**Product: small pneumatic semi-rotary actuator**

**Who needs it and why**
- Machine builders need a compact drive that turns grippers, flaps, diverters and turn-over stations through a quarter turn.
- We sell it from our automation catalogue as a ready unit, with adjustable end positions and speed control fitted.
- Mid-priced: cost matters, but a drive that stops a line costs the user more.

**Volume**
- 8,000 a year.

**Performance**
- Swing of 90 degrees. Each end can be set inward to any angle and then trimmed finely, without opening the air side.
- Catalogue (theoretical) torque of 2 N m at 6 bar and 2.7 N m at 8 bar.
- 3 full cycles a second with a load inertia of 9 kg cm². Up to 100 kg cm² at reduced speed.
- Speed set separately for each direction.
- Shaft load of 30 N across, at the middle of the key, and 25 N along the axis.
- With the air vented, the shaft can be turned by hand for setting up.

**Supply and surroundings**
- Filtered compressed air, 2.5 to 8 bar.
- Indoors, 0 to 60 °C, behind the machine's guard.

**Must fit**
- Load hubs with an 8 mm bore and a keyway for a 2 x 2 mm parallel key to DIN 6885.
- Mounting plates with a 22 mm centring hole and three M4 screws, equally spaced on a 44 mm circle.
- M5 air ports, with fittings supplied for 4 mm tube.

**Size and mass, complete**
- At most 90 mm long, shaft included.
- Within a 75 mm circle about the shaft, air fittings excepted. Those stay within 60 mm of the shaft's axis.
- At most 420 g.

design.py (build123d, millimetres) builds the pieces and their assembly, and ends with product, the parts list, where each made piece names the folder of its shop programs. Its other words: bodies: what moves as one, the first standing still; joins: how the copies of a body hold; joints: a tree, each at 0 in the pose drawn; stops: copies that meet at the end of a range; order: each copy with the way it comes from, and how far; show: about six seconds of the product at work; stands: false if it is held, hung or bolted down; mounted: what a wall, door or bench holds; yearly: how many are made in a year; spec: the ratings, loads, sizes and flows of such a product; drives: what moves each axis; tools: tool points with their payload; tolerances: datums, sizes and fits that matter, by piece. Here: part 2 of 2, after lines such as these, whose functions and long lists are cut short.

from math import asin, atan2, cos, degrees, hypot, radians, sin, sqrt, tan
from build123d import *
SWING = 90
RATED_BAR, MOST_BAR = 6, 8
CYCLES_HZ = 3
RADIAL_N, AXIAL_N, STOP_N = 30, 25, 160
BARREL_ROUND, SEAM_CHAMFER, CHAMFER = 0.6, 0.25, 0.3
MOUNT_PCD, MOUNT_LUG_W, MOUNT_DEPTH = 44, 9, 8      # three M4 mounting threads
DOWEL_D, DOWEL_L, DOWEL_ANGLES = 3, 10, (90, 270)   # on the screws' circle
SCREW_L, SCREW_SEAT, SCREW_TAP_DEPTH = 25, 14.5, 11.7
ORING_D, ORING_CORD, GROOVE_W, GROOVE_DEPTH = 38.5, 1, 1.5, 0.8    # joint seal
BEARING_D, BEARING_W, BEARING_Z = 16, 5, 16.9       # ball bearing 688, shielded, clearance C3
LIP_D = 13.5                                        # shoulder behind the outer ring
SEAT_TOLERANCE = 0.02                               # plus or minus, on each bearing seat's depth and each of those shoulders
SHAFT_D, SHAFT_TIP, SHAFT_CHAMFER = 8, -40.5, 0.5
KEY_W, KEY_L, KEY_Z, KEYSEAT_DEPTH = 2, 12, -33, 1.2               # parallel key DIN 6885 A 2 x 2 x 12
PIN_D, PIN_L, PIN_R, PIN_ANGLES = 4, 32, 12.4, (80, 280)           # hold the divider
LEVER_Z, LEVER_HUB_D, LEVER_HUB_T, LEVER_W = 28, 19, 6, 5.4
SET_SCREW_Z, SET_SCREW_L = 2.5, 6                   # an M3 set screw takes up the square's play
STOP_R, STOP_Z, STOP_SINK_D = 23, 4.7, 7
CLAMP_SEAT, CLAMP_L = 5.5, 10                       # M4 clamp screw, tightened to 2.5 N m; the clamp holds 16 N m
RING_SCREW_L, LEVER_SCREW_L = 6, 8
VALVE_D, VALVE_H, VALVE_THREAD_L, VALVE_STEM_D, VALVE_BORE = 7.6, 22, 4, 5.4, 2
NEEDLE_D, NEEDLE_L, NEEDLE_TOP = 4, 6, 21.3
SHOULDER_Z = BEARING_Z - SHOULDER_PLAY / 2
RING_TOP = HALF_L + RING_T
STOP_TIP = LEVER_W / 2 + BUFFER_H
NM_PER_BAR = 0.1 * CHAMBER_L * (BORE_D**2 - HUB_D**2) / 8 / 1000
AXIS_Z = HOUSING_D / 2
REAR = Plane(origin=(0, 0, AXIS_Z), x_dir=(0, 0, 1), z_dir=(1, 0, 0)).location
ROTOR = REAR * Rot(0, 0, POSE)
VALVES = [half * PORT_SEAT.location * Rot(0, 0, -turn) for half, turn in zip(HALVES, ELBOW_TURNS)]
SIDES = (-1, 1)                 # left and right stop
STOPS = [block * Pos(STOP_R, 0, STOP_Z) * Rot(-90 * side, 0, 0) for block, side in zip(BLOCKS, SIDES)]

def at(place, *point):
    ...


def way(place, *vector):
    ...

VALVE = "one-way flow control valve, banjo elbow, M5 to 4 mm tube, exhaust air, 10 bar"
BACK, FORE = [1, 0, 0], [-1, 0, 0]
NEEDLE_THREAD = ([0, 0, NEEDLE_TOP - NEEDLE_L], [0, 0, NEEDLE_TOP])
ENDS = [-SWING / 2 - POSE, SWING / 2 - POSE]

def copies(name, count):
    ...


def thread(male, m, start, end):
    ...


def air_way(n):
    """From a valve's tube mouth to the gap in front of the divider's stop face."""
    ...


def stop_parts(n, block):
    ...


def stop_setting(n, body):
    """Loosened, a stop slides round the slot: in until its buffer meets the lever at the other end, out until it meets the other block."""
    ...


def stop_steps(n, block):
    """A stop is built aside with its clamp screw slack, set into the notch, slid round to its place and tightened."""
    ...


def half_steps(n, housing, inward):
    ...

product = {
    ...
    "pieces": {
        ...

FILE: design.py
        "Joint seal": {"bought": f"ORING {ORING_D}x{ORING_CORD}", "material": "rubber NBR"},
        "Centring dowel": {"bought": f"ISO2338 {DOWEL_D}x{DOWEL_L}"},
        "Divider pin": {"bought": f"ISO2338 {PIN_D}x{PIN_L}"},
        "Key": {"bought": f"parallel key DIN 6885 A {KEY_W} x {KEY_W} x {KEY_L}", "material": "steel C45", "finish": "steel", "grams": 0.4},
        "Housing screw": {"bought": f"ISO4762 M4x{SCREW_L}", "finish": "zinc steel"},
        "Ring screw": {"bought": f"ISO10642 M3x{RING_SCREW_L}", "finish": "zinc steel"},
        "Clamp screw": {"bought": f"ISO4762 M4x{CLAMP_L}", "finish": "zinc steel"},
        "Lever screw": {"bought": f"ISO7380 M3x{LEVER_SCREW_L}", "finish": "zinc steel"},
        "Set screw": {"bought": f"ISO4026 M3x{SET_SCREW_L}", "finish": "zinc steel"},
        "Lock nut": {"bought": "ISO4035 M5"},
        "Valve gasket": {"bought": VALVE, "material": "rubber NBR", "finish": "black rubber", "grams": 0.1},
        "Valve screw": {"bought": VALVE, "material": "brass C360", "finish": "nickel", "grams": 4.5,
                        "threads": [thread(True, 5, [0, 0, 0], [0, 0, -VALVE_THREAD_L]), thread(False, NEEDLE_D, *NEEDLE_THREAD)]},
        "Valve body": {"bought": VALVE, "material": "zinc", "finish": "nickel", "grams": 6.5},
        "Valve needle": {"bought": VALVE, "material": "brass C360", "finish": "brass", "grams": 0.8, "threads": [thread(True, NEEDLE_D, *NEEDLE_THREAD)]},
        "Release ring": {"bought": VALVE, "material": "acetal (POM)", "finish": "#1f62c8 plastic", "grams": 0.2},
    },
    "bodies": {
        "housing": ["Front housing-1"],
        "rotor": ["Shaft-1", "Vane-1", "Vane seal-1", "Key-1", "Stop lever-1", "Lever screw-1", "Set screw-1", *copies("Bearing inner ring", 2)],
        "left stop": stop_parts(1, "Left stop block-1"),
        "right stop": stop_parts(2, "Right stop block-1"),
    },
    "joins": [
        ["Vane-1", "Shaft-1", "overmould"],
        ["Vane seal-1", "Vane-1", "overmould"],
        ["Divider seal-1", "Divider-1", "overmould"],
        ["Key-1", "Shaft-1", "press"],
        *[[f"{part}-{n}", half, "press"] for n, half in ((1, "Front housing-1"), (2, "Rear housing-1")) for part in ("Bearing outer ring", "Shaft seal")],
        *[[pin, "Front housing-1", "press"] for pin in copies("Centring dowel", 2)],
        *[[f"Buffer-{n}", f"Stop screw-{n}", "press"] for n in (1, 2)],
    ],
    "joints": [{"name": "swivel", "type": "hinge", "on": "housing", "moves": "rotor", "at": [0, 0, AXIS_Z], "axis": BACK, "range": ENDS},
               stop_setting(1, "left stop"), stop_setting(2, "right stop")],
    "stops": [{"joint": "swivel", "at": end, "between": ["Stop lever-1", f"Buffer-{n + 1}"]} for n, end in enumerate(ENDS)],
    # theoretical torques, as such drives are rated; the greased seals take about 0.3 N m at 6 bar, and 0.15 of the 0.84 at 2.5 bar
    "drives": [{"joint": "swivel", "by": ["Front housing-1", "Vane-1"], "rated": round(RATED_BAR * NM_PER_BAR, 1),
                "peak": round(MOST_BAR * NM_PER_BAR, 1), "speed": 2 * SWING * CYCLES_HZ, "brake": False}],
    "tools": [{"on": "Shaft-1", "at": [KEY_Z, 0, AXIS_Z], "payload_kg": RADIAL_N / 10}],
    "order": [
        *half_steps(1, "Front housing-1", BACK),
        {"put": copies("Centring dowel", 2), "from": BACK, "travel": 15},
        {"put": ["Joint seal-1"], "from": BACK, "travel": 15},
        # the vane and both seals are not pushed on but moulded in place
        {"group": "divider", "steps": [{"put": ["Divider-1"]}, {"put": ["Divider seal-1"], "from": way(REAR, 1, 0, 0), "travel": 15}]},
        {"group": "rotor", "steps": [{"put": ["Shaft-1"]}, {"put": ["Vane-1"], "from": BACK, "travel": 50}, {"put": ["Vane seal-1"], "from": way(ROTOR, -1, 0, 0), "travel": 15},
                                     {"put": ["@divider"], "from": way(REAR, 1, 0, 0), "travel": 25}]},
        {"put": ["@rotor"], "from": BACK, "travel": 70},  # the shaft runs in its bearing before the lips reach the lead-in
        {"put": copies("Divider pin", 2), "from": BACK, "travel": 40},
        {"group": "rear half", "steps": half_steps(2, "Rear housing-1", FORE)},
        {"put": ["@rear half"], "from": BACK, "travel": 45},
        {"put": copies("Housing screw", 4), "from": BACK, "travel": 40},
        {"put": ["Key-1"], "from": way(ROTOR, 1, 0, 0), "travel": 10},
        {"put": ["Stop ring-1"], "from": BACK, "travel": 20},
        {"put": copies("Ring screw", 3), "from": BACK, "travel": 25},
        *stop_steps(1, "Left stop block-1"),
        *stop_steps(2, "Right stop block-1"),
        {"put": ["Stop lever-1"], "from": BACK, "travel": 20},
        {"put": ["Lever screw-1"], "from": BACK, "travel": 20},
        {"put": ["Set screw-1"], "from": way(ROTOR, -1, 0, 0), "travel": 30},
        *[{"put": [f"{part}-{n + 1}" for part in ("Valve screw", "Valve gasket", "Valve body", "Valve needle", "Release ring")],
           "from": way(place, 0, 0, 1), "travel": 15} for n, place in enumerate(VALVES)],
    ],
    "show": [{"move": {"swivel": end}, "seconds": 0.9} for end in 3 * ENDS[::-1]] + [{"move": {"swivel": 0}, "seconds": 0.6}],
    "tolerances": {
        **{half: {"features": [{"at": [(LIP_D + BEARING_D) / 4, 0, BEARING_Z + BEARING_W], "place": SEAT_TOLERANCE}]} for half in ("Front housing", "Rear housing")},
        "Shaft": {"features": [{"at": [SHAFT_D / 2 + CHAMFER, 0, round(side * SHOULDER_Z, 2)], "place": SEAT_TOLERANCE} for side in SIDES]},
    },
    "stands": False,
    "mounted": ["Front housing-1"],
    "spec": {
        "grams": 365,
        "flows": [air_way(0), air_way(1)],
        "mates": [["Front housing-1", "M5"], ["Rear housing-1", "M5"], ["Front housing-1", f"PCD {MOUNT_PCD}"]],
        "loads": [{"on": "Shaft-1", "newtons": RADIAL_N, "way": [0, 0, -1], "at": [KEY_Z, 0, AXIS_Z]},
                  {"on": "Shaft-1", "newtons": AXIAL_N, "way": BACK, "at": [SHAFT_TIP, 0, AXIS_Z]},
                  *[{"on": f"Stop screw-{n + 1}", "newtons": STOP_N, "way": way(place, 0, 0, 1), "at": at(place, 0, 0, STOP_TIP)} for n, place in enumerate(STOPS)],
                  {"on": "Stop lever-1", "newtons": STOP_N, "way": way(ROTOR, 0, 1, 0), "at": at(ROTOR, STOP_R, -LEVER_W / 2, RING_TOP + STOP_Z)},
                  {"joint": "swivel", "newton_metres": round(MOST_BAR * NM_PER_BAR, 1)},
                  *[{"in": half, "bar": MOST_BAR} for half in ("Front housing-1", "Rear housing-1")]],
    },
}
